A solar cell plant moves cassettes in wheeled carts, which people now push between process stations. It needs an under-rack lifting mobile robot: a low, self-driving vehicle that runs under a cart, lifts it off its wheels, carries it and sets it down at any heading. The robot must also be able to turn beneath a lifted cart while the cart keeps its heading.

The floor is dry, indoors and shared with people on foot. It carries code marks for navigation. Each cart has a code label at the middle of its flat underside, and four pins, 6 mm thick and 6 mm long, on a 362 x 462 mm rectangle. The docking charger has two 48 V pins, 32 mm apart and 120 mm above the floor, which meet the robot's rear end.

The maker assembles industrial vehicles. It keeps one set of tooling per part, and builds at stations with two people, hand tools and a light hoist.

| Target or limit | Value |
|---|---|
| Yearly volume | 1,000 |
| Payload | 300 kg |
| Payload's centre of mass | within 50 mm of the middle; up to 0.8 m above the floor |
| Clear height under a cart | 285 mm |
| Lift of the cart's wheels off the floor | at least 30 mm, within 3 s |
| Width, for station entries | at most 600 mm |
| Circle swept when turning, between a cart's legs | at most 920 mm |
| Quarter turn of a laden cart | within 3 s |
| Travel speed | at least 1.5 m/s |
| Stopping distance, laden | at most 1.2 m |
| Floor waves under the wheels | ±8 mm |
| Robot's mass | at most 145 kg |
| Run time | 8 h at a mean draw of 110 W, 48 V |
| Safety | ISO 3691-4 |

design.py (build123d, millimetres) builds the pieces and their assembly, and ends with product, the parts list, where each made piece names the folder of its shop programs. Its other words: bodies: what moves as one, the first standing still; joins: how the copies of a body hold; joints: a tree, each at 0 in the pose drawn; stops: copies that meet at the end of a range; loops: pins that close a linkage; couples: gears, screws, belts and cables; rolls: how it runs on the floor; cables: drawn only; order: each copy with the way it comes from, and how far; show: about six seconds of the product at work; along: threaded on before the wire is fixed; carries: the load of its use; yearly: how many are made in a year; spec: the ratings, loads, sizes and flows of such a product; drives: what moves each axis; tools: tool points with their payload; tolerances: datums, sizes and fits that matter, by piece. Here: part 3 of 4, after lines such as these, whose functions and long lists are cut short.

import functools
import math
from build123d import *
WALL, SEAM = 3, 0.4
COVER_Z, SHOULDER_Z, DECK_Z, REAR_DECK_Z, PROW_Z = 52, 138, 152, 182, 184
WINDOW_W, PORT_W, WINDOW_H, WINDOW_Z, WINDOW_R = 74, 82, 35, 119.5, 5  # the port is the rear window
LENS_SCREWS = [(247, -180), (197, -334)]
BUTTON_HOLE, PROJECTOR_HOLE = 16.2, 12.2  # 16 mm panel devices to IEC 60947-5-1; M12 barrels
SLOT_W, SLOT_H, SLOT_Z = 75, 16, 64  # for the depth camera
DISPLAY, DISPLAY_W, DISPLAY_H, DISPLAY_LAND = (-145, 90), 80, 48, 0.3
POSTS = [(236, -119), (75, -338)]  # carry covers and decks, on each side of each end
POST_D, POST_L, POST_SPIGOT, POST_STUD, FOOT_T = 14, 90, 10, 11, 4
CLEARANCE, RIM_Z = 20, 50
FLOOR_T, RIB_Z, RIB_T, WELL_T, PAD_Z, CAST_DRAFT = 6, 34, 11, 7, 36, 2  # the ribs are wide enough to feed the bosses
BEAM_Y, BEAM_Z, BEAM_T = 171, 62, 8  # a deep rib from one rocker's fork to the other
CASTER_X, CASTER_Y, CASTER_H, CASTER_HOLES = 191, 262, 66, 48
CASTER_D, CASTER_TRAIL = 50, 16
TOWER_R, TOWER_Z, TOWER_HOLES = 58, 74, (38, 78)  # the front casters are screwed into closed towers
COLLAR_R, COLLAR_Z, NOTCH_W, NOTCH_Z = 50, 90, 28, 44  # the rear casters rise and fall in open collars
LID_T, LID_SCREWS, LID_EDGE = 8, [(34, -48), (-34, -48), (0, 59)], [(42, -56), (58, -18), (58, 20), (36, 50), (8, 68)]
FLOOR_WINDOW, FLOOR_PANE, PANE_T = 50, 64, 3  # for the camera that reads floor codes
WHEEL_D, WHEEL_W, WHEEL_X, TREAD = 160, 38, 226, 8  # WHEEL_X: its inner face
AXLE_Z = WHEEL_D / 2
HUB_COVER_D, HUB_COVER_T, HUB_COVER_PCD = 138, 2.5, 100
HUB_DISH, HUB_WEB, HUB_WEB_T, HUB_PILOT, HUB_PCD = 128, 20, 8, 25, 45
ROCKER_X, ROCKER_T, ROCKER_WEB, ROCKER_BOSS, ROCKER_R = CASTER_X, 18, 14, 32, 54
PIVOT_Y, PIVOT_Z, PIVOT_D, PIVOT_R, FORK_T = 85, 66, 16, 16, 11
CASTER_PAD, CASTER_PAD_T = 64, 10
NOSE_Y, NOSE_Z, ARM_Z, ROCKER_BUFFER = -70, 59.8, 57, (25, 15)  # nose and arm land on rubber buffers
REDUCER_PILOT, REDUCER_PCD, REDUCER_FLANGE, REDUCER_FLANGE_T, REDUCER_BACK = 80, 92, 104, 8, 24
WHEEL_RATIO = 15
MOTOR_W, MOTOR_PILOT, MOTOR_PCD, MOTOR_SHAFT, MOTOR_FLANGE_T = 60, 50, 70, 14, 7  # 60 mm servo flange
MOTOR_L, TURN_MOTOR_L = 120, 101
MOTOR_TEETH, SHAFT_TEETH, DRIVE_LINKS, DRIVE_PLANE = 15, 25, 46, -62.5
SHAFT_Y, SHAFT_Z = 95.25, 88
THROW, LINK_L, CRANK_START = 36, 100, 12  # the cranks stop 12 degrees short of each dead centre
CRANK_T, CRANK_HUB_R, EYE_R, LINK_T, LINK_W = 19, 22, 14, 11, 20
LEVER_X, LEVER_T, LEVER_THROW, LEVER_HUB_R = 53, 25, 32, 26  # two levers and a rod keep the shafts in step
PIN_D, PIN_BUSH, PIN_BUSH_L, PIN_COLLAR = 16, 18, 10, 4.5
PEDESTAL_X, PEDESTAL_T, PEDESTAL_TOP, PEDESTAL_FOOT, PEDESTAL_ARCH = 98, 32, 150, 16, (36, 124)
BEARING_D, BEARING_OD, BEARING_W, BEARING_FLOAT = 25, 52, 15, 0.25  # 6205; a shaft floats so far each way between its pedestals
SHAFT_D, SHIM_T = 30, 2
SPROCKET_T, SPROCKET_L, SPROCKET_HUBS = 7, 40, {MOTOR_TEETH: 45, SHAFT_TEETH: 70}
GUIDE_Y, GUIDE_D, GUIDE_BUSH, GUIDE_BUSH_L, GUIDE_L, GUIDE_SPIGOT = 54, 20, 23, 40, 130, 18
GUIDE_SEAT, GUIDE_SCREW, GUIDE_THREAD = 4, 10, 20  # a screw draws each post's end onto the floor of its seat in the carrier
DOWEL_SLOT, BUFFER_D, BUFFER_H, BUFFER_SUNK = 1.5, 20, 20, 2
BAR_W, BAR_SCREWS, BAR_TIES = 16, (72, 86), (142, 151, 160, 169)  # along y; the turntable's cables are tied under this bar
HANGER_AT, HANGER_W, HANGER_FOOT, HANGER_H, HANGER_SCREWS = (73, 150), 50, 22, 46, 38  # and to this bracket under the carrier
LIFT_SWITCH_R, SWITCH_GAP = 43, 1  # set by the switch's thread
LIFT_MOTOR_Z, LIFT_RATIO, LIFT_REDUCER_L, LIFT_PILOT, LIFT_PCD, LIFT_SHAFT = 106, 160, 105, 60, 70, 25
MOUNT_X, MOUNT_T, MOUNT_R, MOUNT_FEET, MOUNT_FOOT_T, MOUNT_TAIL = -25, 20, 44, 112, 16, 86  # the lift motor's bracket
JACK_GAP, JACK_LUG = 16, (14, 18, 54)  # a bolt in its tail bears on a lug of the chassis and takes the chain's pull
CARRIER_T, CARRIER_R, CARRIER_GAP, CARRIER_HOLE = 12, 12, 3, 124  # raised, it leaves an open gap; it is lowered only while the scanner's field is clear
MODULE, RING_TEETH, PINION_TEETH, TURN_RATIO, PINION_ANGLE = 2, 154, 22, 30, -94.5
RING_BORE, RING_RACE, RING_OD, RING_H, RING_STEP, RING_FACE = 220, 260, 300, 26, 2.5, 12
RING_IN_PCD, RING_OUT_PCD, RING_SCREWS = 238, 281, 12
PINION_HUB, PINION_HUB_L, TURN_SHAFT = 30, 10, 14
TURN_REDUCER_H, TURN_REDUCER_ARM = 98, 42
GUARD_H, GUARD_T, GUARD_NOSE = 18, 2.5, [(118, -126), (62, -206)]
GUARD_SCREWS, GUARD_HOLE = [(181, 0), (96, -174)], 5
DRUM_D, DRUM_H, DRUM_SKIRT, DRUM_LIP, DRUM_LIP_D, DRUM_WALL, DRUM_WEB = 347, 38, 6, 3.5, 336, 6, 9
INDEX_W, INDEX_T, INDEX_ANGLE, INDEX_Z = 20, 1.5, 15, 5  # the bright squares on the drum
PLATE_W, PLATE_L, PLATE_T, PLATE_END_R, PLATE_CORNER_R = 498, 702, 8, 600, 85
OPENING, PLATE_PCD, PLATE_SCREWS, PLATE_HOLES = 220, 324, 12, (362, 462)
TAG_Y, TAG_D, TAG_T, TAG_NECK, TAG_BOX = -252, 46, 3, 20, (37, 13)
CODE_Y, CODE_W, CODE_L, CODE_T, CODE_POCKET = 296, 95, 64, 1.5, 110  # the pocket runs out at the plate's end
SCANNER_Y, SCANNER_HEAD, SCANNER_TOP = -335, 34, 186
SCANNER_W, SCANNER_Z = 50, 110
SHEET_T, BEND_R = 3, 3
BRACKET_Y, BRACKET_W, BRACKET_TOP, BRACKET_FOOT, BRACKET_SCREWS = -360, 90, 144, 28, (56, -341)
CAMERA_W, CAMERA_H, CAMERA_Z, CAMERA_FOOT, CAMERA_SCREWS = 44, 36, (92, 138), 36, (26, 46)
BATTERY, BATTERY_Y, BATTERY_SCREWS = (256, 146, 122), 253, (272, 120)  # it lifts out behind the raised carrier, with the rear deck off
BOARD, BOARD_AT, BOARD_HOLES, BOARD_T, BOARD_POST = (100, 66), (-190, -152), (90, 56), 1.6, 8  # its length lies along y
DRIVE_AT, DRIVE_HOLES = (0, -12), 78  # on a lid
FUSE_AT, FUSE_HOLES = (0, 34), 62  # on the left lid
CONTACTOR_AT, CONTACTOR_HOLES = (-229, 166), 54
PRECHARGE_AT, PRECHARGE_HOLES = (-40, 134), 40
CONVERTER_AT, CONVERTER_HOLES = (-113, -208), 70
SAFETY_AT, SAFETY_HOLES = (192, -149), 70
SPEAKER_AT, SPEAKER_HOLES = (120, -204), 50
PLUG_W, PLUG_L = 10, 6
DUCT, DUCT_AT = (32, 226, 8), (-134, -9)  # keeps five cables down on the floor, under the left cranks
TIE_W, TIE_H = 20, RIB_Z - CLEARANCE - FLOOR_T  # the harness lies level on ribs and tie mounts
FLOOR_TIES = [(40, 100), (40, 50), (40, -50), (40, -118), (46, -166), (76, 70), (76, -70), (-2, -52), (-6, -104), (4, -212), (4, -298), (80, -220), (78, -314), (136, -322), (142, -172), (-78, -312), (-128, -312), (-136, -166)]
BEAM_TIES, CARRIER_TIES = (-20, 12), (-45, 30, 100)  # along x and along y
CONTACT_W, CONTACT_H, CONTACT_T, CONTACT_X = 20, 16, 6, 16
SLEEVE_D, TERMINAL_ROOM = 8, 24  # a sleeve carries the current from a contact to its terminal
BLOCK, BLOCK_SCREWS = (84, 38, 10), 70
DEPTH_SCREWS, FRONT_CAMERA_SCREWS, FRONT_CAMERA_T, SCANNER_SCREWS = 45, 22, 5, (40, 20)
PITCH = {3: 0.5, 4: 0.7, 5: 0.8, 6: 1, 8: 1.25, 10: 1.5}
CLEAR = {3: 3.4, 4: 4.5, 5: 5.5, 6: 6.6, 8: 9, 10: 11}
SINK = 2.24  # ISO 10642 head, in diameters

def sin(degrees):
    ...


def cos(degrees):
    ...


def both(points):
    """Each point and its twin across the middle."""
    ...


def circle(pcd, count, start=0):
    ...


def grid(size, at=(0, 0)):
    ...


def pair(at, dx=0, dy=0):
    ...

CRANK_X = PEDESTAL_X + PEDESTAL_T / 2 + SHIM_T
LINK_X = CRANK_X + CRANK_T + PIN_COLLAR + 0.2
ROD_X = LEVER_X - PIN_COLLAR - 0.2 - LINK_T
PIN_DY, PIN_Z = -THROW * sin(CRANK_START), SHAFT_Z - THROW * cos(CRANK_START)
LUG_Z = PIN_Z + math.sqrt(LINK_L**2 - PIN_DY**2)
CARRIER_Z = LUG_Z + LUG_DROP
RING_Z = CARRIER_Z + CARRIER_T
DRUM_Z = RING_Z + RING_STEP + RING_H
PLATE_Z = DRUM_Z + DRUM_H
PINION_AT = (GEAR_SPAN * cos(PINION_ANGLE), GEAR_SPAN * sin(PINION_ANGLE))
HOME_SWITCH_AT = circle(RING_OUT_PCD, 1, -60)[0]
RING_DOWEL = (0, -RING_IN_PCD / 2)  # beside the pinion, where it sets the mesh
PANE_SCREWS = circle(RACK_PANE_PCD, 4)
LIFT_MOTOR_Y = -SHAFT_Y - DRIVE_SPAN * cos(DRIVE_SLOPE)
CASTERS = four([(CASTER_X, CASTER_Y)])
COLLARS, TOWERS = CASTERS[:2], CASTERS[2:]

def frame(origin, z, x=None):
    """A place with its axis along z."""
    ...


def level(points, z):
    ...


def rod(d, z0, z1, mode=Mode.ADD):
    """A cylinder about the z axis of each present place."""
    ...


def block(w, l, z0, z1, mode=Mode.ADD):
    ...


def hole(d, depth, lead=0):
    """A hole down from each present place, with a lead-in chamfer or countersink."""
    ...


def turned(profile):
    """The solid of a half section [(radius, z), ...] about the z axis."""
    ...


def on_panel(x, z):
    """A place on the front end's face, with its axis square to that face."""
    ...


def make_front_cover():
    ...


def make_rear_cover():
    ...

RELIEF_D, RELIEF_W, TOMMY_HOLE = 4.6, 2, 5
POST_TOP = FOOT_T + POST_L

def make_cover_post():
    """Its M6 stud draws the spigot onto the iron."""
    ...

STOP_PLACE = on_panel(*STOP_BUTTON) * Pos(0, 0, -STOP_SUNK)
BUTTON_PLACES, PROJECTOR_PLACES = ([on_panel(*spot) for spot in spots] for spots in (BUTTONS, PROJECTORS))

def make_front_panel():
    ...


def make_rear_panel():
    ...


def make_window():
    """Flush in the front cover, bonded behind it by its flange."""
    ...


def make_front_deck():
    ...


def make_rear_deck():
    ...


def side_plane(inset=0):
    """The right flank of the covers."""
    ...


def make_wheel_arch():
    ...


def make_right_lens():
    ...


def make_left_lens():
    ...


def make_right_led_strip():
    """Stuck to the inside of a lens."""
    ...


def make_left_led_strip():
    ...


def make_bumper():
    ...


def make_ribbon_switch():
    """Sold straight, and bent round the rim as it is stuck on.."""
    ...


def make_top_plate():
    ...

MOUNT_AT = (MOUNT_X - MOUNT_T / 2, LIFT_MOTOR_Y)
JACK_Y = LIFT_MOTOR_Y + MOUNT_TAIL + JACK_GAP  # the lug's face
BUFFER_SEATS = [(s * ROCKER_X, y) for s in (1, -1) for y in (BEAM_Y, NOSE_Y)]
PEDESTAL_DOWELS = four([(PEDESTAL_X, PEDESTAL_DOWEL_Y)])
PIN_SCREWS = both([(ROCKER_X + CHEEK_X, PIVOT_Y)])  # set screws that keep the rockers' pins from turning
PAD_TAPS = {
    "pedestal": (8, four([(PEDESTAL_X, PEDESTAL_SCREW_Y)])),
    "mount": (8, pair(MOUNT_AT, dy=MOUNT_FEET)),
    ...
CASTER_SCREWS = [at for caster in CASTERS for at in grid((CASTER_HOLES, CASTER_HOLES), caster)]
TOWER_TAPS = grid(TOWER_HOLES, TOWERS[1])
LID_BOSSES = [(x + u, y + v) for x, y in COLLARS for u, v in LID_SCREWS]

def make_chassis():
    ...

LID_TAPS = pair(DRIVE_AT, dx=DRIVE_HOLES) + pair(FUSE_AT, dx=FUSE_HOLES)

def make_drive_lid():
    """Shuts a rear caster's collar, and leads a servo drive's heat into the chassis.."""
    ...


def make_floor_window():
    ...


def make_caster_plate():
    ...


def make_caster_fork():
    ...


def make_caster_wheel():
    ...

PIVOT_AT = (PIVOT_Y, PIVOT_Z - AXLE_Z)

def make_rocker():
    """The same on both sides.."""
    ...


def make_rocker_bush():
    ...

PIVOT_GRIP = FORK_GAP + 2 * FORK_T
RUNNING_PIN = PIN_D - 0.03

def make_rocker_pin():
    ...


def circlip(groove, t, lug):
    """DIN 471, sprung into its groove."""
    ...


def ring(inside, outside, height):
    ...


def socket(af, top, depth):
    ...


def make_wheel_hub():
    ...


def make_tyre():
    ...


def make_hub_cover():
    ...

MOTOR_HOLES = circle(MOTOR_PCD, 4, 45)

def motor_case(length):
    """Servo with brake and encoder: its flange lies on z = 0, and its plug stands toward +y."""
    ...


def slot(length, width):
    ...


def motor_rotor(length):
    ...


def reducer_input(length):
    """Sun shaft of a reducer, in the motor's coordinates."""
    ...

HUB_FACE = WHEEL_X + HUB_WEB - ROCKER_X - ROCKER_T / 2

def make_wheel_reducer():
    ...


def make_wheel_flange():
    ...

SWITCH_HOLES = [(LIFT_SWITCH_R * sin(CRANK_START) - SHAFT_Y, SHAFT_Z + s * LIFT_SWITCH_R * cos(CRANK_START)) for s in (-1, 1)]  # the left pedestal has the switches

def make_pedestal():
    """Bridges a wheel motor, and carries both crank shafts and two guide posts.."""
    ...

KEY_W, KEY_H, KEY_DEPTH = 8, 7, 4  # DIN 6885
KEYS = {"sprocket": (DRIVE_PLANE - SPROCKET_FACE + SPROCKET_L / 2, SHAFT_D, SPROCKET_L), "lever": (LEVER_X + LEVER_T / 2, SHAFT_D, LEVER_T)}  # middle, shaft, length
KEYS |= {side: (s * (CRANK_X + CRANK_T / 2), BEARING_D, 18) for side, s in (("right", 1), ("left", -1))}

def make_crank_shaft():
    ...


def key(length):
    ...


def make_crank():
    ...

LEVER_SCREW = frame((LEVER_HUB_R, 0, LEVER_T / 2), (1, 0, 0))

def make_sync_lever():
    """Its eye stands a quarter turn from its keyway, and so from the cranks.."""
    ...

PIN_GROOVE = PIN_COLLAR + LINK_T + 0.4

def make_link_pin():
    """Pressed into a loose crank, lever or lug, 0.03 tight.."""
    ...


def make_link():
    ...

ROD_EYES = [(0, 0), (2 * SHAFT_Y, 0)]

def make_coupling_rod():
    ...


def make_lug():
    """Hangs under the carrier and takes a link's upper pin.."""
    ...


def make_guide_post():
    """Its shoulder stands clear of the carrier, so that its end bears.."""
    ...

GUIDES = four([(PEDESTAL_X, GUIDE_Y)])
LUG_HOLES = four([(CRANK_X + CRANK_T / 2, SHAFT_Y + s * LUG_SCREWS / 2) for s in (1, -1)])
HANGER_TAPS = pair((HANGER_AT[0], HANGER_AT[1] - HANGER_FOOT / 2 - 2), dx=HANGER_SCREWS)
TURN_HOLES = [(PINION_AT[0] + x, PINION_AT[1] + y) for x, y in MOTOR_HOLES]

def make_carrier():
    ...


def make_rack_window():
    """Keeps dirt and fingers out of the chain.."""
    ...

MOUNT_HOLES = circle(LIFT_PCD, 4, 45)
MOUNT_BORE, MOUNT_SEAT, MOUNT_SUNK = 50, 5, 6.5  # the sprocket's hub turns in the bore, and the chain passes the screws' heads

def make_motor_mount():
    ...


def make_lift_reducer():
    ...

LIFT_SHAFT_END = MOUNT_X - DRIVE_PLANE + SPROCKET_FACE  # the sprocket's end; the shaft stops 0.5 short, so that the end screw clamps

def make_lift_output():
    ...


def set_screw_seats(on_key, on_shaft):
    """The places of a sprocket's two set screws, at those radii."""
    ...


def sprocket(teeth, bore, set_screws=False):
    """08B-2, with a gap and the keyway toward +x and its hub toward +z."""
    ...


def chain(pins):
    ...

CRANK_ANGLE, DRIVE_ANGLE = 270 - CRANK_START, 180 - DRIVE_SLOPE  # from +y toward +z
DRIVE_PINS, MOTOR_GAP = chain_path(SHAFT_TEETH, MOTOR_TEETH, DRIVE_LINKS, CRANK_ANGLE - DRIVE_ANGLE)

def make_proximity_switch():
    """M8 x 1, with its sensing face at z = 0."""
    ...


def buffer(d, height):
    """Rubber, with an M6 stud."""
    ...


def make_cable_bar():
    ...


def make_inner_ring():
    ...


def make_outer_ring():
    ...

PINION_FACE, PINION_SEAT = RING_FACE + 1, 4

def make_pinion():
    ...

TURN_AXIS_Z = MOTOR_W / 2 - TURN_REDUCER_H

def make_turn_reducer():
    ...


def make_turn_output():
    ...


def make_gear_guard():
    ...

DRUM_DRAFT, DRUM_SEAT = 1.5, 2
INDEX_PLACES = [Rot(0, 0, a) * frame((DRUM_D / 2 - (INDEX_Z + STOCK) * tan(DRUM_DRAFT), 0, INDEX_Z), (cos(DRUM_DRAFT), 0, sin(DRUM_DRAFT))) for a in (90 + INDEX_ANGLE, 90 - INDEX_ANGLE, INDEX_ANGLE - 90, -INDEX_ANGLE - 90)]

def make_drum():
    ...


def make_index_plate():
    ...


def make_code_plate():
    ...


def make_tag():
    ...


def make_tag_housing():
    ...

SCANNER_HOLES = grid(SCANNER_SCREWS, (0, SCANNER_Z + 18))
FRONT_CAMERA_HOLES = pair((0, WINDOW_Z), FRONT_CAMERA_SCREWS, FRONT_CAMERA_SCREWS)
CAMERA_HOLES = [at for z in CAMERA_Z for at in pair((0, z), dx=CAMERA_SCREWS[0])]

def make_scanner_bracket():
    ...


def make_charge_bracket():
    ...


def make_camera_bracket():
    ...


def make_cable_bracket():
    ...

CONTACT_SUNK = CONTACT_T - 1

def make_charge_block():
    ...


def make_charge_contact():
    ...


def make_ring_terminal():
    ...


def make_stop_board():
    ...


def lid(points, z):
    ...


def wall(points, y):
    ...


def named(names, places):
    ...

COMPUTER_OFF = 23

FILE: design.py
UNITS = {
    "battery": (BATTERY, grid(BATTERY_SCREWS), {
        "plus": frame((-BATTERY[0] / 2, 43, 114), (-1, 0, 0)),
        **named("right minus, left minus, can, switch, auxiliary", wall(both([(118, 84), (118, 52)]) + [(-104, 52)], -BATTERY[1] / 2)),
        **named("charge plus, charge minus", lid(both([(CONTACT_X, (BATTERY[1] + PLUG_W) / 2 - 0.5)]), 40)),
    }),
    "drive": ((66, 60, 60), pair((0, 0), dx=DRIVE_HOLES), named(
        "motor 1, encoder 1, encoder 2, motor 2, plus, input 1, input 2, minus, can 1, safety 1, safety 2, can 2",
        wall([(x, z) for z in (50, 34, 18) for x in (-22.5, -7.5, 7.5, 22.5)], -30),
    )),
    "computer": ((128, 66, 42), grid(TOWER_HOLES, (-COMPUTER_OFF, 0)), {
        **named("button", wall([(44, 8)], -33)),
        **named("left antenna, right antenna, speaker, front camera, depth camera, scanner", lid([(x, 0) for x in range(-44, 57, 20)], 42)),
        **named("lights, can, supply, display, safety, floor camera, rack camera", wall([(x, 26) for x in (-54, -22, 10)] + [(x, z) for z in (34, 16) for x in (38, 54)], 33)),
    }),
    "contactor": ((44, 44, 54), pair((0, 0), dy=CONTACTOR_HOLES), named("coil, right load, resistor in, resistor out, line, left load", lid([(x, y) for y in (-14, 0, 14) for x in (-12, 12)], 54))),
    "fuse": ((50, 22, 24), pair((0, 0), dx=FUSE_HOLES), named("in, out", lid([(14, 0), (-14, 0)], 24))),
    "precharge": ((16, 28, 15), pair((0, 0), dy=PRECHARGE_HOLES), named("in, out", lid([(0, -7), (0, 7)], 15))),
    "converter": ((42, 58, 22), pair((0, 0), dy=CONVERTER_HOLES), named("in, out", lid([(10, 18), (-10, 18)], 22))),
    "safety": ((54, 58, 22), pair((0, 0), dy=SAFETY_HOLES), named(
        "scanner, front bumper, front stop, reset, release, computer, board, rear bumper, rear stop, drives",
        lid([(x, y) for y in (-21, -7) for x in (-16, 0, 16)] + [(-16, 7)] + [(x, 21) for x in (-16, 0, 16)], 22),
    )),
    "speaker": ((38, 38, 20), pair((0, 0), dy=SPEAKER_HOLES), {"sound": frame((-19, 0, 12), (-1, 0, 0))}),
}


def unit(kind, m=4, fins=0):
    """A bought case on z = 0, with a 3 mm ear for each screw and a keyed plug in each socket."""
    (w, l, h), holes, sockets = UNITS[kind]
    with BuildPart() as p:
        with BuildSketch():
            RectangleRounded(w, l, 3)
        extrude(amount=h)
        with BuildSketch():
            for x, y in holes:
                inward = (math.copysign(8, x), 0) if abs(x) - w / 2 > abs(y) - l / 2 else (0, math.copysign(8, y))
                SlotCenterPoint((x - inward[0] / 2, y - inward[1] / 2), (x, y), 2 * m + 4)
        extrude(amount=3)
        if fins:
            with GridLocations(0, (l - 10) / fins, 1, fins):
                with Locations(*pair((0, 0), dx=w)):
                    block(6, 3, 8, h, Mode.SUBTRACT)
        with BuildSketch(*sockets.values()):
            Polygon(*[(x * PLUG_W / 2, y * PLUG_W / 2) for x, y in ((-1, -1), (1, -1), (1, 0.6), (0.6, 1), (-1, 1))], align=None)
        extrude(amount=PLUG_L)
        with Locations(*level(holes, 3)):
            hole(CLEAR[m], 3)
    return p.part


def make_battery():
    """With a strap to lift it by."""
    with BuildPart() as p:
        add(unit("battery", 6))
        with Locations((0, -15)):
            block(150, 25, BATTERY[2], BATTERY[2] + 8)
            block(120, 25, BATTERY[2], BATTERY[2] + 5, Mode.SUBTRACT)
    return p.part


def make_scanner():
    with BuildPart() as p:
        block(SCANNER_W, SCANNER_W - 2, SCANNER_Z, DECK_Z - 2 * WALL)
        chamfer(p.edges().filter_by(Axis.Z), 2)
        add(turned([(0, DECK_Z - 2 * WALL), (SCANNER_HEAD / 2, DECK_Z - 2 * WALL), (SCANNER_HEAD / 2, DECK_Z + 3), (SCANNER_HEAD / 2 - 2, DECK_Z + 4), (SCANNER_HEAD / 2 - 0.5, SCANNER_TOP - 5), (SCANNER_HEAD / 2, SCANNER_TOP - 4), (SCANNER_HEAD / 2, SCANNER_TOP), (0, SCANNER_TOP)]))
        with Locations(*(frame((x, -SCANNER_W / 2, z), (0, -1, 0)) for x, z in SCANNER_HOLES)):
            rod(5.5, -2, 0)
            hole(3, 7)
    return p.part


def make_depth_camera():
    with BuildPart() as p:
        extrude(slot(SLOT_W + 3, SLOT_H + 3), 13.5)
        with Locations(*level([(-26, 0), (-8, 0), (8, 0), (26, 0)], 13.5)):
            hole(9, 1)
        with Locations(*(frame((x, y, 0), (0, 0, -1)) for x, y in pair((0, 0), dx=DEPTH_SCREWS))):
            hole(3, 7)
    return p.part


def make_front_camera():
    with BuildPart() as p:
        block(29, 29, 0, FRONT_CAMERA_T)
        rod(13, FRONT_CAMERA_T, 8.5)
        with Locations(*level(pair((0, 0), FRONT_CAMERA_SCREWS, FRONT_CAMERA_SCREWS), FRONT_CAMERA_T)):
            hole(CLEAR[3], FRONT_CAMERA_T)
    return p.part


def make_code_camera():
    """Looks along +z, with six red lamps round its lens."""
    with BuildPart() as p:
        block(CAMERA_W, CAMERA_W, -CAMERA_H / 2, CAMERA_H / 2)
        chamfer(p.edges().filter_by(Axis.Z), 3)
        rod(16, 0, CAMERA_H / 2 + 5)
        with Locations(*circle(30, 6)):
            rod(5, 0, CAMERA_H / 2 + 1.5)
        with Locations(*(frame((x, CAMERA_W / 2, 0), (0, 1, 0)) for x, _ in pair((0, 0), dx=CAMERA_SCREWS[0]))):
            hole(4, 9)
    return p.part


def panel_device(bezel, thread, length, rise=1.5, face=0):
    """A push button or projector: its bezel lies on z = 0."""
    with BuildPart() as p:
        add(turned([(0, rise + face), (thread / 2 - 1.5, rise + face), (thread / 2 - 1.5, rise - 0.6), (thread / 2 - 1, rise - 0.6), (thread / 2 - 1, rise), (bezel / 2 - 0.7, rise), (bezel / 2, 0), (thread / 2, 0), (thread / 2, -13), (thread / 2 - 1, -13), (thread / 2 - 1, -length), (0, -length)]))
    return p.part


def panel_nut(thread):
    with BuildPart() as p:
        rod(thread + 4, -3, 0)
        with Locations(*circle(thread + 4, 8, 22.5)):
            rod(1.6, -3, 0, Mode.SUBTRACT)
        hole(thread, 3)
    return p.part


def make_stop_body():
    with BuildPart() as p:
        add(turned([(0, -4), (6.05, -4), (6.05, 5), (10, 5), (10, 0), (8, 0), (8, -13), (7.5, -13), (7.5, -28), (0, -28)]))
    return p.part


def make_stop_head():
    with BuildPart() as p:
        rod(28, 9, 20)
        fillet(p.edges().group_by(Axis.Z)[-1], 5)
        with Locations(*circle(29, 12)):
            rod(3, 9, 20, Mode.SUBTRACT)
        rod(12, 0, 9)
    return p.part


def make_display():
    with BuildPart() as p:
        with BuildSketch():
            RectangleRounded(DISPLAY_W + 4, DISPLAY_H + 3, 3)
        extrude(amount=2)
        block(DISPLAY_W - 14, DISPLAY_H - 8, -12, 0)
        block(DISPLAY_W, DISPLAY_H - 1, 1, 2, Mode.SUBTRACT)
    return p.part


def slab(w, l, t):
    with BuildPart() as p:
        block(w, l, 0, t)
    return p.part


def make_cable_duct():
    """Its lid is drawn shut."""
    w, l, h = DUCT
    with BuildPart() as p:
        block(w, l, 0, h)
        block(w - 1.6, l, 0.8, h - 0.8, Mode.SUBTRACT)
    return p.part


def make_tie_mount():
    with BuildPart() as p:
        with BuildSketch():
            RectangleRounded(TIE_W, TIE_W, 2)
        extrude(amount=2)
        block(10, 10, 0, TIE_H)
        for w, l in ((5, 10), (10, 5)):  # the tie goes through either way
            block(w, l, TIE_H - 4, TIE_H - 2, Mode.SUBTRACT)
    return p.part


def standoff(m, af, length, stud):
    with BuildPart() as p:
        with BuildSketch():
            RegularPolygon(af / 2, 6, major_radius=False)
        extrude(amount=length)
        rod(m, -stud, 0)
        with Locations((0, 0, length)):
            hole(m, min(length - 2, 10))
    return p.part


def screw(m, length, head="cap"):
    """ISO 4762 cap, ISO 7380 button, ISO 10642 countersunk or ISO 4026 set screw."""
    r = {3: 2.75, 4: 3.5, 5: 4.25, 6: 5, 8: 6.5, 10: 8}[m]
    top = {
        "cap": [(0, m), (r - 0.1 * m, m), (r, 0.9 * m), (r, 0), (m / 2, 0)],
        "button": [(0, 0.55 * m), (0.4 * m, 0.55 * m), (0.75 * m, 0.33 * m), (0.95 * m, 0.08 * m), (0.95 * m, 0), (m / 2, 0)],
        "countersunk": [(0, 0), (SINK * m / 2, 0), (m / 2, (1 - SINK) * m / 2)],
        "set": [(0, 0), (m / 2, 0)],
    }[head]
    with BuildPart() as p:
        add(turned(top + [(m / 2, 0.12 * m - length), (0.38 * m, -length), (0, -length)]))
        socket({"cap": 0.8, "set": 0.5}.get(head, 0.62) * m, top[0][1], 0.4 * m)
    return p.part


NUT_AF, NUT_H, BOLT_HEAD = 13, 6.8, 5.3  # M8


def hexagon(height):
    with BuildPart() as p:
        with BuildSketch():
            RegularPolygon(NUT_AF / 2, 6, major_radius=False)
        extrude(amount=height)
        add(turned([(0, 0), (NUT_AF / 2, 0), (NUT_AF / 2 + 1.2, 0.9), (NUT_AF / 2 + 1.2, height - 0.9), (NUT_AF / 2, height), (0, height)]), mode=Mode.INTERSECT)
    return p.part


def make_jack_bolt():
    """ISO 4017."""
    with BuildPart() as p:
        add(hexagon(BOLT_HEAD))
        rod(8, -20, 0)
    return p.part


def make_jack_nut():
    """ISO 4032."""
    with BuildPart() as p:
        add(hexagon(NUT_H))
        rod(8, 0, NUT_H, Mode.SUBTRACT)
    return p.part


def pin(d, length):
    with BuildPart() as p:
        rod(d, 0, length)
        chamfer(p.edges().filter_by(GeomType.CIRCLE), 0.5)
    return p.part


# ---------------------------------------------------------------- where the copies stand; the right side comes first

SIDES = (1, -1)
HERE, REAR = Location(), Rot(0, 0, 180)
FLIP = Rot(180, 0, 0)


def across(x, y, z, side=1, toward=None):
    """A place at x on that side, with its axis outward and its y up, or its x toward a direction in y and z."""
    return frame((side * x, y, z), (side, 0, 0), (0, *toward) if toward else (0, side, 0))


def at(points, z):
    return [Pos(x, y, z) for x, y in points]


def on(parents, places):
    return [parent * place for parent in parents for place in places]


def copies(piece, places):
    return [place * piece for place in places]


ROCKERS = [across(s * ROCKER_X, 0, AXLE_Z) for s in SIDES]
REDUCERS = [across(ROCKER_X + ROCKER_T / 2, 0, AXLE_Z, s) for s in SIDES]
WHEELS = [across(WHEEL_X, 0, AXLE_Z, s) for s in SIDES]
PIVOTS = [across(ROCKER_X + PIVOT_GRIP / 2, PIVOT_Y, PIVOT_Z, s) * FLIP for s in SIDES]
LIFT_REDUCER = across(-MOUNT_X, LIFT_MOTOR_Y, LIFT_MOTOR_Z, -1)
MOTORS = on(REDUCERS, [Pos(0, 0, -REDUCER_BACK)]) + [LIFT_REDUCER * Pos(0, 0, -LIFT_REDUCER_L)]
TURN_REDUCER = Pos(*PINION_AT, CARRIER_Z)
TURN_MOTOR = TURN_REDUCER * across(-TURN_REDUCER_ARM, 0, TURN_AXIS_Z, -1)
TURN_OUTPUT = TURN_REDUCER * Rot(0, 0, PINION_ANGLE + 180)
CRANK_WAY = (cos(CRANK_ANGLE), sin(CRANK_ANGLE))
MOTOR_KEY_WAY = (cos(DRIVE_ANGLE + MOTOR_GAP), sin(DRIVE_ANGLE + MOTOR_GAP))
SHAFTS = [across(0, y, SHAFT_Z, 1, CRANK_WAY) for y in (-SHAFT_Y, SHAFT_Y)]
CORNERS = [(s, y) for y in (-SHAFT_Y, SHAFT_Y) for s in SIDES]
CRANKS = [across(CRANK_X, y, SHAFT_Z, s, CRANK_WAY) for s, y in CORNERS]
LUGS = [across(CRANK_X, y, LUG_Z, s) for s, y in CORNERS]
LINKS = [across(LINK_X, y + PIN_DY, PIN_Z, s, (-PIN_DY, LUG_Z - PIN_Z)) for s, y in CORNERS]
LEVERS = [across(-LEVER_X - LEVER_T, y, SHAFT_Z, -1, CRANK_WAY) for y in (-SHAFT_Y, SHAFT_Y)]
PINS = on(CRANKS, [Pos(THROW, 0, CRANK_T)]) + on(LUGS, [Pos(0, 0, CRANK_T)]) + on(LEVERS, [Pos(0, LEVER_THROW, LEVER_T)])
ROD = across(ROD_X, *list(PINS[8].position)[1:])
PEDESTALS = [across(PEDESTAL_X, 0, 0, s) for s in SIDES]
SHAFT_SPROCKET = SHAFTS[0] * Pos(0, 0, DRIVE_PLANE)
MOTOR_SPROCKET = across(DRIVE_PLANE, LIFT_MOTOR_Y, LIFT_MOTOR_Z, 1, MOTOR_KEY_WAY)
KEY_TOP = SHAFT_D / 2 + KEY_H - KEY_DEPTH
SET_SCREWS = on(LEVERS, [LEVER_SCREW * Pos(0, 0, KEY_TOP + 8 - LEVER_HUB_R)]) + on([SHAFT_SPROCKET], set_screw_seats(KEY_TOP + 8, SHAFT_D / 2 + 7.99))
KEY_PLACES = {name: on(SHAFTS, [frame((d / 2 - KEY_DEPTH, 0, z), (1, 0, 0), (0, 0, 1))]) for name, (z, d, _) in KEYS.items()}
SWITCHES = on(PEDESTALS[1:], at(SWITCH_HOLES, PEDESTAL_T / 2 + SHIM_T - SWITCH_GAP))
JACK = frame((MOUNT_AT[0], JACK_Y - BOLT_HEAD, PAD_Z + MOUNT_FOOT_T / 2), (0, 1, 0), (0, 0, 1))
HANGER = Pos(*HANGER_AT, CARRIER_Z) * FLIP
HOME_SWITCH = Pos(*HOME_SWITCH_AT, RING_Z + RING_STEP - SWITCH_GAP)
DRUM, PLATE = Pos(0, 0, DRUM_Z), Pos(0, 0, PLATE_Z)
END_BRACKETS = [end * Pos(0, BRACKET_Y, PAD_Z) for end in (HERE, REAR)]
FRONT_FACE, REAR_FACE = (end * frame((0, BRACKET_Y - SHEET_T, 0), (0, -1, 0)) for end in (HERE, REAR))  # x across, y up
CAMERA_BRACKET = Pos(0, CAMERA_W / 2 + SHEET_T, PAD_Z)
STOPS = [end * STOP_PLACE for end in (HERE, REAR)]
BEHIND_PANEL = Pos(0, 0, -WALL - 0.08)
DISPLAY_PLACE = REAR * on_panel(*DISPLAY) * Pos(0, 0, DISPLAY_LAND)
LIDS = at(COLLARS, COLLAR_Z)
DRIVES = on(LIDS, at([DRIVE_AT], LID_T))  # right wheel and lift; left wheel and turntable
UNIT_PLACES = {"battery": Pos(0, BATTERY_Y, PAD_Z), "computer": Pos(COMPUTER_OFF - CASTER_X, -CASTER_Y, TOWER_Z), "fuse": LIDS[1] * Pos(*FUSE_AT, LID_T)}
UNIT_PLACES |= named("contactor, precharge, converter, safety, speaker", at([CONTACTOR_AT, PRECHARGE_AT, CONVERTER_AT, SAFETY_AT, SPEAKER_AT], PAD_Z))
BOARD_PLACE = Location((*BOARD_AT, PAD_Z + BOARD_POST), 90)
POST_PLACES = [(x, s * y) for s in (1, -1) for x, y in both(POSTS)]
ANTENNAS = [side * Location(side_plane(WALL)) * Pos(y, 62, 0) * FLIP for side, y in ((HERE, -200), (REAR, 200))]
BEAM_FACE = frame((0, BEAM_Y - BEAM_T / 2, BEAM_Z), (0, -cos(CAST_DRAFT), sin(CAST_DRAFT)))  # x across, y up
CHASSIS_TIES = at(FLOOR_TIES, CLEARANCE + FLOOR_T) + [BEAM_FACE * Pos(x, -TIE_W / 2 - 3) for x in BEAM_TIES]

TIES = CHASSIS_TIES + [Pos(HANGER_AT[0], y, CARRIER_Z) * FLIP for y in CARRIER_TIES]
UNIT_SCREWS = at(PAD_TAPS["unit"][1], PAD_Z + 3) + at(TOWER_TAPS, TOWER_Z + 3) + on(LIDS, at(LID_TAPS[:2], LID_T + 3)) + on(LIDS[1:], at(LID_TAPS[2:], LID_T + 3))

if __name__ == "__main__":
    cap_m4, cap_m6, cap_m8, button_m4 = screw(4, 10), screw(6, 16), screw(8, 25), screw(4, 10, "button")
    assembly = Compound(children=[
        HERE * make_chassis(),  # Chassis-1
        Pos(0, 0, CLEARANCE + FLOOR_T) * make_floor_window(),  # Floor window-1
        *copies(make_caster_plate(), at(CASTERS, 0)),  # Caster plate
        *copies(make_caster_fork(), at(CASTERS, 0)),  # Caster fork
        *copies(make_caster_wheel(), [across(x, y + CASTER_TRAIL, CASTER_D / 2) for x, y in CASTERS]),  # Caster wheel
        *copies(screw(6, 16, "countersunk"), at(CASTER_SCREWS[:8], CASTER_H + CASTER_PAD_T) + at(CASTER_SCREWS[8:], TOWER_Z)),  # Caster screw, thread lock
        *copies(make_rocker(), ROCKERS),  # Rocker
        *copies(make_rocker_bush(), on(ROCKERS, [frame((*PIVOT_AT, s * ROCKER_BOSS / 2), (0, 0, s)) for s in SIDES])),  # Rocker bush
        *copies(make_rocker_pin(), PIVOTS),  # Rocker pin
        *copies(circlip(15.2, 1, 3.7), on(PIVOTS, [Pos(0, 0, PIVOT_GRIP + 0.35)]) + on(PINS, [Pos(0, 0, PIN_GROOVE + 0.05)])),  # Pin circlip
        *copies(screw(5, 6, "set"), at(PIN_SCREWS, PIVOT_Z + RUNNING_PIN / 2 + 6)),  # Pin set screw, thread lock
        *copies(buffer(*ROCKER_BUFFER), at(BUFFER_SEATS, PAD_Z)),  # Rocker buffer
        *copies(make_drive_lid(), LIDS),  # Drive lid
        *copies(screw(5, 20), at(LID_BOSSES, COLLAR_Z + LID_T)),  # Lid screw, thread lock
        *copies(make_wheel_reducer(), REDUCERS),  # Wheel reducer
        *copies(make_wheel_flange(), REDUCERS),  # Wheel reducer flange
        *copies(reducer_input(35.5), MOTORS[:2]),  # Wheel reducer sun
        *copies(screw(5, 20), on(REDUCERS, at(circle(REDUCER_PCD, 6, 30), REDUCER_FLANGE_T))),  # Reducer screw, thread lock
        *copies(motor_case(MOTOR_L), MOTORS),  # Servo motor
        *copies(motor_rotor(MOTOR_L), MOTORS),  # Servo rotor
        *copies(screw(4, 16), on(MOTORS + [TURN_MOTOR], [place * FLIP for place in at(MOTOR_HOLES, -MOTOR_FLANGE_T)])),  # Motor screw
        *copies(make_wheel_hub(), WHEELS),  # Wheel hub
        *copies(make_tyre(), WHEELS),  # Tyre
        *copies(screw(6, 20), on(WHEELS, at(circle(HUB_PCD, 6), HUB_WEB + HUB_WEB_T))),  # Wheel screw, thread lock
        *copies(make_hub_cover(), WHEELS),  # Hub cover
        *copies(button_m4, on(WHEELS, at(circle(HUB_COVER_PCD, 3), HUB_WEB + HUB_WEB_T + HUB_COVER_T))),  # Hub cover screw, nylon patch lock
        *copies(pin(6, 24), at(PEDESTAL_DOWELS, PAD_Z - 12) + at([RING_DOWEL], CARRIER_Z)),  # Dowel
        *copies(make_pedestal(), PEDESTALS),  # Pedestal
        *copies(screw(8, 30), at(PAD_TAPS["pedestal"][1], PAD_Z + PEDESTAL_FOOT) + at(PAD_TAPS["mount"][1], PAD_Z + MOUNT_FOOT_T + 1.6)),  # Foot screw, thread lock
        *copies(ring(8.4, 16, 1.6), at(PAD_TAPS["mount"][1], PAD_Z + MOUNT_FOOT_T)),  # Mount washer
        *copies(ring(GUIDE_D, GUIDE_BUSH, GUIDE_BUSH_L), at(GUIDES, PEDESTAL_TOP - GUIDE_BUSH_L)),  # Guide bush
        *copies(buffer(BUFFER_D, BUFFER_H), at(both([(PEDESTAL_X, 0)]), PEDESTAL_TOP - BUFFER_SUNK)),  # Rubber buffer
        Pos(-PEDESTAL_X, 0, PEDESTAL_TOP) * make_cable_bar(),  # Cable bar-1
        HANGER * make_cable_bracket(),  # Cable bracket-1
        *copies(screw(5, 12), at([(-PEDESTAL_X, y) for y in BAR_SCREWS], PEDESTAL_TOP + SHEET_T) + [place * FLIP for place in at(HANGER_TAPS, CARRIER_Z - SHEET_T)]),  # Bar screw, thread lock
        Pos(*DUCT_AT, CLEARANCE + FLOOR_T) * make_cable_duct(),  # Cable duct-1
        *copies(make_tie_mount(), TIES),  # Cable tie mount
        *copies(make_crank_shaft(), SHAFTS),  # Crank shaft
        *copies(ring(BEARING_D, 33.6, BEARING_W), on(CRANKS, [Pos(0, 0, -SHIM_T - BEARING_W)])),  # Bearing inner ring
        *copies(ring(34.2, BEARING_OD, BEARING_W), on(CRANKS, [Pos(0, 0, -SHIM_T - BEARING_W)])),  # Bearing outer ring
        *copies(ring(BEARING_D + 0.05, 32, SHIM_T), on(CRANKS, [Pos(0, 0, -SHIM_T)])),  # Support ring
        KEY_PLACES["sprocket"][0] * key(SPROCKET_L),  # Sprocket key-1
        *copies(key(LEVER_T), KEY_PLACES["lever"]),  # Lever key
        *copies(key(KEYS["right"][2]), [KEY_PLACES[side][k] for k in (0, 1) for side in ("right", "left")]),  # Crank key
        *copies(make_sync_lever(), LEVERS),  # Sync lever
        ROD * make_coupling_rod(),  # Coupling rod-1
        SHAFT_SPROCKET * sprocket(SHAFT_TEETH, SHAFT_D, True),  # Shaft sprocket-1
        MOTOR_SPROCKET * sprocket(MOTOR_TEETH, LIFT_SHAFT),  # Motor sprocket-1
        LIFT_REDUCER * Pos(0, 0, LIFT_SHAFT_END) * ring(10.5, 30, 2.5),  # End washer-1
        LIFT_REDUCER * Pos(0, 0, LIFT_SHAFT_END + 2.5) * screw(10, 20),  # End screw, thread lock-1
        *copies(screw(6, 8, "set"), SET_SCREWS),  # Sprocket set screw, thread lock
        across(DRIVE_PLANE, -SHAFT_Y, SHAFT_Z, 1, (cos(DRIVE_ANGLE), sin(DRIVE_ANGLE))) * chain(DRIVE_PINS),  # Drive chain-1
        *copies(make_crank(), CRANKS),  # Crank
        *copies(circlip(23.9, 1.2, 4.4), on(CRANKS, [Location((0, 0, CRANK_T + 0.15), -90)])),  # Crank circlip
        *copies(make_link_pin(), PINS),  # Link pin
        *copies(make_link(), LINKS),  # Link
        *copies(ring(PIN_D, PIN_BUSH, PIN_BUSH_L), on(LINKS, at([(0, 0), (LINK_L, 0)], (LINK_T - PIN_BUSH_L) / 2)) + on([ROD], at(ROD_EYES, (LINK_T - PIN_BUSH_L) / 2))),  # Link bush
        *copies(make_proximity_switch(), SWITCHES + [HOME_SWITCH]),  # Proximity switch
        *copies(ring(8, 13, 4), on(SWITCHES, [Pos(0, 0, SWITCH_GAP - SHIM_T - PEDESTAL_T - 4)]) + [Pos(*HOME_SWITCH_AT, CARRIER_Z - 4)]),  # Switch nut
        across(MOUNT_X - MOUNT_T, LIFT_MOTOR_Y, LIFT_MOTOR_Z) * make_motor_mount(),  # Motor mount-1
        LIFT_REDUCER * make_lift_reducer(),  # Lift reducer-1
        across(-MOUNT_X, LIFT_MOTOR_Y, LIFT_MOTOR_Z, -1, MOTOR_KEY_WAY) * make_lift_output(),  # Lift reducer shaft-1
        MOTORS[2] * reducer_input(35.5),  # Lift reducer sun-1
        *copies(screw(6, 25), on([LIFT_REDUCER], at(MOUNT_HOLES, MOUNT_T - MOUNT_SUNK))),  # Mount screw
        JACK * make_jack_bolt(),  # Jack bolt-1
        JACK * Pos(0, 0, BOLT_HEAD - JACK_GAP) * make_jack_nut(),  # Jack nut-1
        Pos(0, 0, CARRIER_Z) * make_carrier(),  # Carrier-1
        *copies(make_guide_post(), at(GUIDES, CARRIER_Z)),  # Guide post
        *copies(screw(GUIDE_SCREW, 25, "countersunk"), at(GUIDES, RING_Z)),  # Guide screw, thread lock
        *copies(make_lug(), LUGS),  # Lug
        *copies(screw(6, 20, "countersunk"), at(LUG_HOLES, RING_Z)),  # Lug screw
        TURN_REDUCER * make_turn_reducer(),  # Turn reducer-1
        TURN_OUTPUT * make_turn_output(),  # Turn reducer shaft-1
        TURN_MOTOR * reducer_input(33),  # Turn reducer sun-1
        TURN_MOTOR * motor_case(TURN_MOTOR_L),  # Turn motor-1
        TURN_MOTOR * motor_rotor(TURN_MOTOR_L),  # Turn rotor-1
        *copies(screw(5, 20, "countersunk"), at(TURN_HOLES, RING_Z)),  # Turn drive screw
        TURN_OUTPUT * Pos(0, 0, PINION_SEAT) * make_pinion(),  # Pinion-1
        TURN_OUTPUT * frame((TURN_SHAFT / 2 + 2.1 + 5, 0, PINION_SEAT + PINION_HUB_L / 2), (1, 0, 0)) * screw(4, 5, "set"),  # Pinion set screw, thread lock-1
        Pos(0, 0, RING_Z) * make_inner_ring(),  # Slewing inner ring-1
        Pos(0, 0, RING_Z) * make_outer_ring(),  # Slewing outer ring-1
        *copies(cap_m8, at(circle(RING_IN_PCD, RING_SCREWS, 15), RING_Z + RING_H - 11)),  # Ring screw
        Pos(0, 0, RING_Z) * make_rack_window(),  # Rack window-1
        *copies(button_m4, at(PANE_SCREWS, RING_Z + PANE_T)),  # Window screw, nylon patch lock
        Pos(0, 0, RING_Z) * make_gear_guard(),  # Gear guard-1
        *copies(button_m4, at(both(GUARD_SCREWS), RING_Z + GUARD_T)),  # Guard screw, nylon patch lock
        DRUM * make_drum(),  # Drum-1
        *copies(screw(8, 20), on([DRUM], at(circle(RING_OUT_PCD, RING_SCREWS, 15), DRUM_WEB - DRUM_SEAT))),  # Drum screw
        *copies(make_index_plate(), on([DRUM], INDEX_PLACES)),  # Index plate
        *copies(screw(3, 8, "button"), on(on([DRUM], INDEX_PLACES), [Pos(0, 0, INDEX_T)])),  # Index screw, thread lock
        PLATE * make_top_plate(),  # Top plate-1
        *copies(screw(8, 25, "countersunk"), on([PLATE], at(circle(PLATE_PCD, PLATE_SCREWS), PLATE_T))),  # Plate screw
        PLATE * Pos(0, CODE_Y, PLATE_T - CODE_T - 0.5) * make_code_plate(),  # Code plate-1
        PLATE * Pos(0, TAG_Y, PLATE_T - TAG_T) * make_tag(),  # Tag-1
        PLATE * Pos(0, TAG_Y, 0) * make_tag_housing(),  # Tag housing-1
        UNIT_PLACES["battery"] * make_battery(),  # Battery-1
        *copies(cap_m6, at(PAD_TAPS["battery"][1], PAD_Z + 3)),  # Battery screw, thread lock
        *copies(unit("drive", fins=6), DRIVES),  # Servo drive
        UNIT_PLACES["computer"] * unit("computer", fins=7),  # Navigation computer-1
        UNIT_PLACES["contactor"] * unit("contactor"),  # Main contactor-1
        UNIT_PLACES["precharge"] * unit("precharge"),  # Precharge resistor-1
        UNIT_PLACES["fuse"] * unit("fuse"),  # Main fuse-1
        UNIT_PLACES["converter"] * unit("converter", fins=4),  # Converter-1
        UNIT_PLACES["safety"] * unit("safety"),  # Safety controller-1
        UNIT_PLACES["speaker"] * unit("speaker"),  # Speaker-1
        *copies(cap_m4, UNIT_SCREWS),  # Unit screw, nylon patch lock
        *copies(standoff(3, 5.5, BOARD_POST, 6), at(PAD_TAPS["board"][1], PAD_Z)),  # Board standoff
        BOARD_PLACE * make_stop_board(),  # Stop board-1
        *copies(screw(3, 6), at(PAD_TAPS["board"][1], PAD_Z + BOARD_POST + BOARD_T)),  # Board screw
        END_BRACKETS[0] * make_scanner_bracket(),  # Scanner bracket-1
        END_BRACKETS[1] * make_charge_bracket(),  # Charge bracket-1
        CAMERA_BRACKET * make_camera_bracket(),  # Camera bracket-1
        *copies(screw(5, 12), at(PAD_TAPS["bracket"][1], PAD_Z + SHEET_T)),  # Bracket screw, thread lock
        Pos(0, SCANNER_Y, 0) * make_scanner(),  # Laser scanner-1
        FRONT_FACE * Pos(0, SLOT_Z) * make_depth_camera(),  # Depth camera-1
        FRONT_FACE * Pos(0, WINDOW_Z) * make_front_camera(),  # Front camera-1
        *copies(screw(3, 8), on([FRONT_FACE], at(SCANNER_HOLES, 0) + at(FRONT_CAMERA_HOLES, FRONT_CAMERA_T) + [place * FLIP for place in at(pair((0, SLOT_Z), dx=DEPTH_SCREWS), -SHEET_T)])),  # Sensor screw
        *copies(make_code_camera(), [Pos(0, 0, CAMERA_Z[0]) * Rot(0, 180, 0), Pos(0, 0, CAMERA_Z[1])]),  # Code camera
        *copies(cap_m4, [frame((x, CAMERA_W / 2 + SHEET_T, z), (0, 1, 0)) for x, z in CAMERA_HOLES]),  # Camera screw, thread lock
        REAR_FACE * Pos(0, WINDOW_Z) * make_charge_block(),  # Charge block-1
        *copies(make_charge_contact(), on([REAR_FACE], at(pair((0, WINDOW_Z), dx=2 * CONTACT_X), BLOCK[2] - CONTACT_SUNK))),  # Charge contact
        *copies(ring(4.3, SLEEVE_D, BLOCK[2] - CONTACT_SUNK), on([REAR_FACE], at(pair((0, WINDOW_Z), dx=2 * CONTACT_X), 0))),  # Contact sleeve
        *copies(make_ring_terminal(), on([REAR_FACE], [place * Rot(0, 180, 0) for place in at(pair((0, WINDOW_Z), dx=2 * CONTACT_X), 0)])),  # Ring terminal
        *copies(cap_m4, on([REAR_FACE], [place * FLIP for place in at(pair((0, WINDOW_Z), dx=2 * CONTACT_X), -1)] + at(pair((0, WINDOW_Z), dx=BLOCK_SCREWS), BLOCK[2] - 5))),  # Charge screw
        *copies(make_ribbon_switch(), [HERE, REAR]),  # Ribbon switch
        *copies(make_bumper(), [HERE, REAR]),  # Bumper
        HERE * make_right_lens(),  # Right lens-1
        HERE * make_left_lens(),  # Left lens-1
        HERE * make_right_led_strip(),  # Right LED strip-1
        HERE * make_left_led_strip(),  # Left LED strip-1
        *copies(button_m4, at(both(LENS_SCREWS), COVER_Z + WALL)),  # Lens screw, nylon patch lock
        HERE * make_front_panel(),  # Front panel-1
        REAR * make_rear_panel(),  # Rear panel-1
        BUTTON_PLACES[0] * panel_device(19, 16, 26),  # Power button-1
        *copies(panel_device(19, 16, 26), BUTTON_PLACES[1:]),  # Push button
        *copies(panel_nut(16), on(BUTTON_PLACES + STOPS, [BEHIND_PANEL])),  # Button nut
        *copies(panel_device(15, 12, 36, face=0.5), PROJECTOR_PLACES),  # Line projector
        *copies(panel_nut(12), on(PROJECTOR_PLACES, [BEHIND_PANEL])),  # Projector nut
        *copies(ring(BUTTON_HOLE, 43, 1), STOPS),  # Stop button ring
        *copies(make_stop_body(), on(STOPS, [Pos(0, 0, 1)])),  # Emergency stop button
        *copies(make_stop_head(), on(STOPS, [Pos(0, 0, 1)])),  # Emergency stop head
        DISPLAY_PLACE * make_display(),  # Display-1
        DISPLAY_PLACE * Pos(0, 0, 1) * slab(DISPLAY_W, DISPLAY_H - 1, 1),  # Display glass-1
        *copies(make_wheel_arch(), [HERE, REAR]),  # Wheel arch
        *copies(make_cover_post(), at(POST_PLACES, COVER_Z)),  # Cover post
        HERE * make_front_cover(),  # Front cover-1
        REAR * make_rear_cover(),  # Rear cover-1
        HERE * make_window(),  # Window-1
        *copies(slab(70, 20, 1), ANTENNAS),  # Antenna
        HERE * make_front_deck(),  # Front deck-1
        HERE * make_rear_deck(),  # Rear deck-1
        *copies(screw(4, 14, "button"), at(POST_PLACES, DECK_Z)),  # Deck screw, nylon patch lock
    ])


# ---------------------------------------------------------------- the product

YEARLY = 1000
BLACK, WHITE, BLACK_PAINT = "#17181a plastic", "#e9e9ec plastic", "#1c1d1f paint"


def n(name, *numbers):
    """Names of copies: n("Crank", 4) is the first four; n("Crank", 3, 4) runs from the third to the fourth."""
    first, last = numbers if len(numbers) == 2 else (1, numbers[0] if numbers else 1)
    return [f"{name}-{k}" for k in range(first, last + 1)]


def nth(k, *names, each=1):
    """The copies of these pieces that belong to the k-th side, corner or axis."""
    return [copy for name in names for copy in n(name, k * each + 1, (k + 1) * each)]


def made(material, finish, **more):
    return {"material": material, "finish": finish, **more}


def bought(name, material, finish, grams, *threads, **more):
    return {"bought": name, "material": material, "finish": finish, "grams": grams, **({"threads": [t for group in threads for t in group]} if threads else {}), **more}


def threads(m, places, depth, pitch=None, male=False):
    """Threads that run down from each place."""
    return [{"male": male, "d": m, "pitch": pitch or PITCH[m], "from": list(place.position), "to": list((place * Pos(0, 0, -depth)).position)} for place in places]


def motor_threads(seat):
    return threads(4, on([seat], at(MOTOR_HOLES, 0)), 11)


SERVO = "servo motor 48 V 400 W, 60 mm flange, 1.27 N m, 3000 rpm, with 1.5 N m spring brake and absolute encoder"
TURN_SERVO = "servo motor 48 V 200 W, 60 mm flange, 0.64 N m, 3000 rpm, with 1.5 N m spring brake and absolute encoder"
WHEEL_GEAR = f"planetary hub reducer {WHEEL_RATIO}:1, 60 N m, flange output on taper roller bearings, sealed"
LIFT_GEAR = f"planetary reducer {LIFT_RATIO}:1, size 80, 120 N m rated, 192 N m peak, keyed shaft {LIFT_SHAFT} on taper roller bearings, sealed"
TURN_GEAR = f"right-angle planetary reducer {TURN_RATIO}:1, size 60, 30 N m, keyed shaft, sealed"
SLEWING = f"four-point slewing ring bearing {RING_BORE} x {MODULE * (RING_TEETH + 2)}, module {MODULE}, {RING_TEETH} hardened teeth, sealed"
CASTER = "low twin-wheel swivel caster, 50 mm polyurethane wheels, 150 kg"
E_STOP = "emergency stop button 16 mm, 28 mm head, twist release, 2 NC"
SCREEN = "3.5 inch touch display 24 V 2 W with adhesive gasket"
TAG = "panel-mount RFID tag 46 mm, passive"
PROXIMITY = "inductive proximity switch M8 x 1, flush, 2 mm range, 24 V"

PIECES = {
    "Chassis": made("ductile iron", BLACK_PAINT),
    "Rocker": made("ductile iron", "dark grey paint"),
    "Rocker pin": made("alloy steel 42CrMo4", "steel"),
    "Drive lid": made("aluminium 6061-T6", "aluminium"),
    "Wheel hub": made("cast iron", BLACK_PAINT),
    "Tyre": made("TPU", "#55554f plastic"),
    "Hub cover": made("ABS", BLACK),
    "Pedestal": made("ductile iron", "dark grey paint"),
    "Crank shaft": made("alloy steel 42CrMo4", "blackened steel"),
    "Crank": made("structural steel S355", "zinc steel"),
    "Link pin": made("alloy steel 42CrMo4", "steel"),
    "Link": made("structural steel S355", "zinc steel"),
    "Lug": made("structural steel S355", "zinc steel"),
    "Sync lever": made("structural steel S355", "zinc steel"),
    "Coupling rod": made("structural steel S355", "zinc steel"),
    "Motor mount": made("structural steel S355", "zinc steel"),
    "Carrier": made("structural steel S355", BLACK_PAINT, threads=threads(8, at([HOME_SWITCH_AT], CARRIER_T), CARRIER_T, 1)),
    "Guide post": made("hardened shaft steel", "steel"),
    "Pinion": made("alloy steel 42CrMo4", "steel"),
    "Gear guard": made("ABS", BLACK),
    "Drum": made("aluminium A356", BLACK_PAINT),
    "Index plate": made("stainless steel 304", "stainless steel"),
    "Top plate": made("aluminium 6061-T6", "#2a2b2f paint"),
    "Code plate": made("stainless steel 304", "stainless steel"),
    "Stop board": made("FR4", "green"),
    "Scanner bracket": made("steel DC01", BLACK_PAINT),
    "Charge bracket": made("steel DC01", BLACK_PAINT),
    "Camera bracket": made("steel DC01", BLACK_PAINT),
    "Charge block": made("bakelite", BLACK),
    "Charge contact": made("copper", "nickel"),
    "Bumper": made("rubber EPDM", "black rubber"),
    "Right lens": made("PC", "#3cf07a plastic"),
    "Left lens": made("PC", "#3cf07a plastic"),
    "Front panel": made("PC-ABS", "#222326 plastic"),
    "Rear panel": made("PC-ABS", "#222326 plastic"),
    "Wheel arch": made("PC-ABS", BLACK),
    "Front cover": made("PC-ABS", WHITE),
    "Rear cover": made("PC-ABS", WHITE),
    "Window": made("PC", "#101114 plastic"),  # black to the eye, clear to infrared
    "Floor window": made("acrylic", "clear"),
    "Rack window": made("acrylic", "clear"),
    "Cover post": made("free-cutting steel 11SMnPb30", "zinc steel", threads=threads(6, [Pos(0, 0, -RELIEF_W)], POST_STUD - RELIEF_W, male=True) + threads(4, [Pos(0, 0, POST_TOP)], 10)),
    "Cable bar": made("steel DC01", BLACK_PAINT),
    "Cable bracket": made("steel DC01", BLACK_PAINT),
    "Front deck": made("PC-ABS", BLACK),
    "Rear deck": made("PC-ABS", BLACK),
}
for name, piece in PIECES.items():
    piece["folder"] = name.lower().replace(" ", "_")

PIECES |= {
    "Caster plate": bought(CASTER, "steel", "zinc steel", 240, threads(6, at(grid((CASTER_HOLES, CASTER_HOLES)), CASTER_H), 6)),
    "Caster fork": bought(CASTER, "steel", "zinc steel", 130),
    "Caster wheel": bought(CASTER, "polyurethane", "dark grey plastic", 190),
    "Rocker bush": bought("flanged composite bush 16 x 18 x 12, flange 24", "mild steel strip with sintered bronze and PTFE lining", "tin-plated steel", 6.3),
    "Link bush": bought("wrapped composite bush 16 x 18 x 10", "mild steel strip with sintered bronze and PTFE lining", "tin-plated steel", 3.9),
    "Guide bush": bought("wrapped composite bush 20 x 23 x 40", "mild steel strip with sintered bronze and PTFE lining", "tin-plated steel", 30),
    "Pin circlip": bought("shaft circlip DIN 471 16 x 1, groove 15.2 x 1.1", "spring steel", "blackened steel", 0.8),
    "Crank circlip": bought("shaft circlip DIN 471 25 x 1.2, groove 23.9 x 1.3", "spring steel", "blackened steel", 1.9),
    "Support ring": bought("support ring 25 x 32 x 2, hardened", "spring steel", "steel", 4.9),
    "Rocker buffer": bought("rubber buffer 25 x 15 with one M6 x 10 stud", "rubber NR", "black rubber", 18, threads(6, [HERE], 10, male=True)),
    "Rubber buffer": bought("rubber buffer 20 x 20 with one M6 x 10 stud", "rubber NR", "black rubber", 14, threads(6, [HERE], 10, male=True)),
    "Servo motor": bought(SERVO, "aluminium", "black paint", 1300),
    "Servo rotor": bought(SERVO, "steel", "steel", 400),
    "Turn motor": bought(TURN_SERVO, "aluminium", "black paint", 1000),
    "Turn rotor": bought(TURN_SERVO, "steel", "steel", 300),
    "Wheel reducer": bought(WHEEL_GEAR, "steel", "grey paint", 1750, motor_threads(frame((0, 0, -REDUCER_BACK), (0, 0, -1)))),
    "Wheel reducer flange": bought(WHEEL_GEAR, "steel", "steel", 700, threads(6, at(circle(HUB_PCD, 6), HUB_FACE), 14)),
    "Wheel reducer sun": bought(WHEEL_GEAR, "steel", "steel", 90),
    "Lift reducer": bought(LIFT_GEAR, "steel", "grey paint", 2100, threads(6, at(MOUNT_HOLES, 0), 13), motor_threads(frame((0, 0, -LIFT_REDUCER_L), (0, 0, -1)))),
    "Lift reducer shaft": bought(LIFT_GEAR, "steel", "steel", 1100, threads(10, [Pos(0, 0, LIFT_SHAFT_END - 0.5)], 22)),
    "Lift reducer sun": bought(LIFT_GEAR, "steel", "steel", 90),
    "Turn reducer": bought(TURN_GEAR, "aluminium", "grey paint", 1250, threads(5, at(MOTOR_HOLES, 0), 12), motor_threads(frame((TURN_REDUCER_ARM, 0, TURN_AXIS_Z), (1, 0, 0)))),
    "Turn reducer shaft": bought(TURN_GEAR, "steel", "steel", 380),
    "Turn reducer sun": bought(TURN_GEAR, "steel", "steel", 80),
    "Slewing inner ring": bought(SLEWING, "steel", "blackened steel", 2900),
    "Slewing outer ring": bought(SLEWING, "steel", "blackened steel", 3600, threads(8, at(circle(RING_OUT_PCD, RING_SCREWS, 15), RING_STEP + RING_H), 15)),
    "Bearing inner ring": {"bought": "BEARING 6205"},
    "Bearing outer ring": {"bought": "BEARING 6205"},
    "Sprocket key": bought("parallel key DIN6885 A 8 x 7 x 40, steel C45", "steel C45", "bright steel", 17),
    "Lever key": bought("parallel key DIN6885 A 8 x 7 x 25, steel C45", "steel C45", "bright steel", 10),
    "Crank key": bought("parallel key DIN6885 A 8 x 7 x 18, steel C45", "steel C45", "bright steel", 7),
    "Shaft sprocket": bought(f"duplex sprocket 08B-2, {SHAFT_TEETH} teeth, bore {SHAFT_D}, keyway 8", "steel C45", "steel", 1380, threads(6, set_screw_seats(*[SPROCKET_HUBS[SHAFT_TEETH] / 2] * 2), (SPROCKET_HUBS[SHAFT_TEETH] - SHAFT_D) / 2)),
    "Motor sprocket": bought(f"duplex sprocket 08B-2, {MOTOR_TEETH} teeth, bore {LIFT_SHAFT}, keyway 8", "steel C45", "steel", 450),
    "End washer": bought("large washer ISO7093 M10, 30 x 2.5, zinc steel", "steel", "zinc steel", 12),
    "Drive chain": bought(f"roller chain 08B-2, duplex, {DRIVE_LINKS} pitches, 31 kN", "steel", "grey steel", 790),
    "Proximity switch": bought(PROXIMITY, "brass", "nickel", 14, threads(8, [HERE], 38, 1, True)),
    "Switch nut": bought("lock nut M8 x 1", "brass", "nickel", 2.5, threads(8, [Pos(0, 0, 4)], 4, 1)),
    "Tag": bought(TAG, "ABS", "white plastic", 12, threads(TAG_NECK, [Pos(0, 0, TAG_T - PLATE_T)], 10, 1.5, True)),
    "Tag housing": bought(TAG, "ABS", BLACK, 15, threads(TAG_NECK, [HERE], 11, 1.5)),
    "Battery": bought("lithium iron phosphate battery pack 48 V 20 Ah, 60 A peak, with protection, thermistor, charge switch, on-off input and fused 5 A output", "steel", "#27466e paint", 10500),

    "Servo drive": bought("two-axis servo drive 48 V 2 x 12 A, 36 A peak, CAN, with 24 V logic supply, brake outputs, quick-stop input and two-channel safe torque off", "aluminium", "dark grey paint", 480),
    "Navigation computer": bought("fanless navigation computer 24 V 20 W with inertial unit, CAN, Ethernet and 5G modem", "aluminium", "aluminium", 650),
    "Main contactor": bought("DC contactor 48 V 100 A with mirror contact, coil 24 V 4 W", "PBT", "black plastic", 220),
    "Precharge resistor": bought("aluminium-housed resistor 120 ohm 25 W", "aluminium", "aluminium", 20),
    "Main fuse": bought("fuse holder with 40 A slow bolt-down fuse, 58 V", "PA6", "dark red plastic", 60),
    "Converter": bought("DC converter 48 V to 24 V 150 W", "aluminium", "aluminium", 140),
    "Safety controller": bought("two-channel safety controller 24 V 3 W, with timed outputs and contactor monitoring", "PC", "yellow plastic", 160),
    "Speaker": bought("enclosed speaker 4 ohm 3 W", "ABS", "black plastic", 35),
    "Laser scanner": bought("2D laser scanner 24 V 4 W, 270 degrees, Ethernet", "PC", "#232428 plastic", 150, threads(3, [frame((x, -SCANNER_W / 2, z), (0, -1, 0)) for x, z in SCANNER_HOLES], 7)),
    "Depth camera": bought("stereo depth camera 5 V 2 W, USB", "aluminium", "#0c0c0e paint", 45, threads(3, [place * FLIP for place in at(pair((0, 0), dx=DEPTH_SCREWS), 0)], 7)),
    "Front camera": bought("infrared obstacle camera 5 V 1 W, USB", "ABS", "black plastic", 10),
    "Code camera": bought("code reading camera 24 V 3 W with six red lamps, Ethernet", "aluminium", "dark grey paint", 130, threads(4, [frame((x, CAMERA_W / 2, 0), (0, 1, 0)) for x, _ in pair((0, 0), dx=CAMERA_SCREWS[0])], 9)),
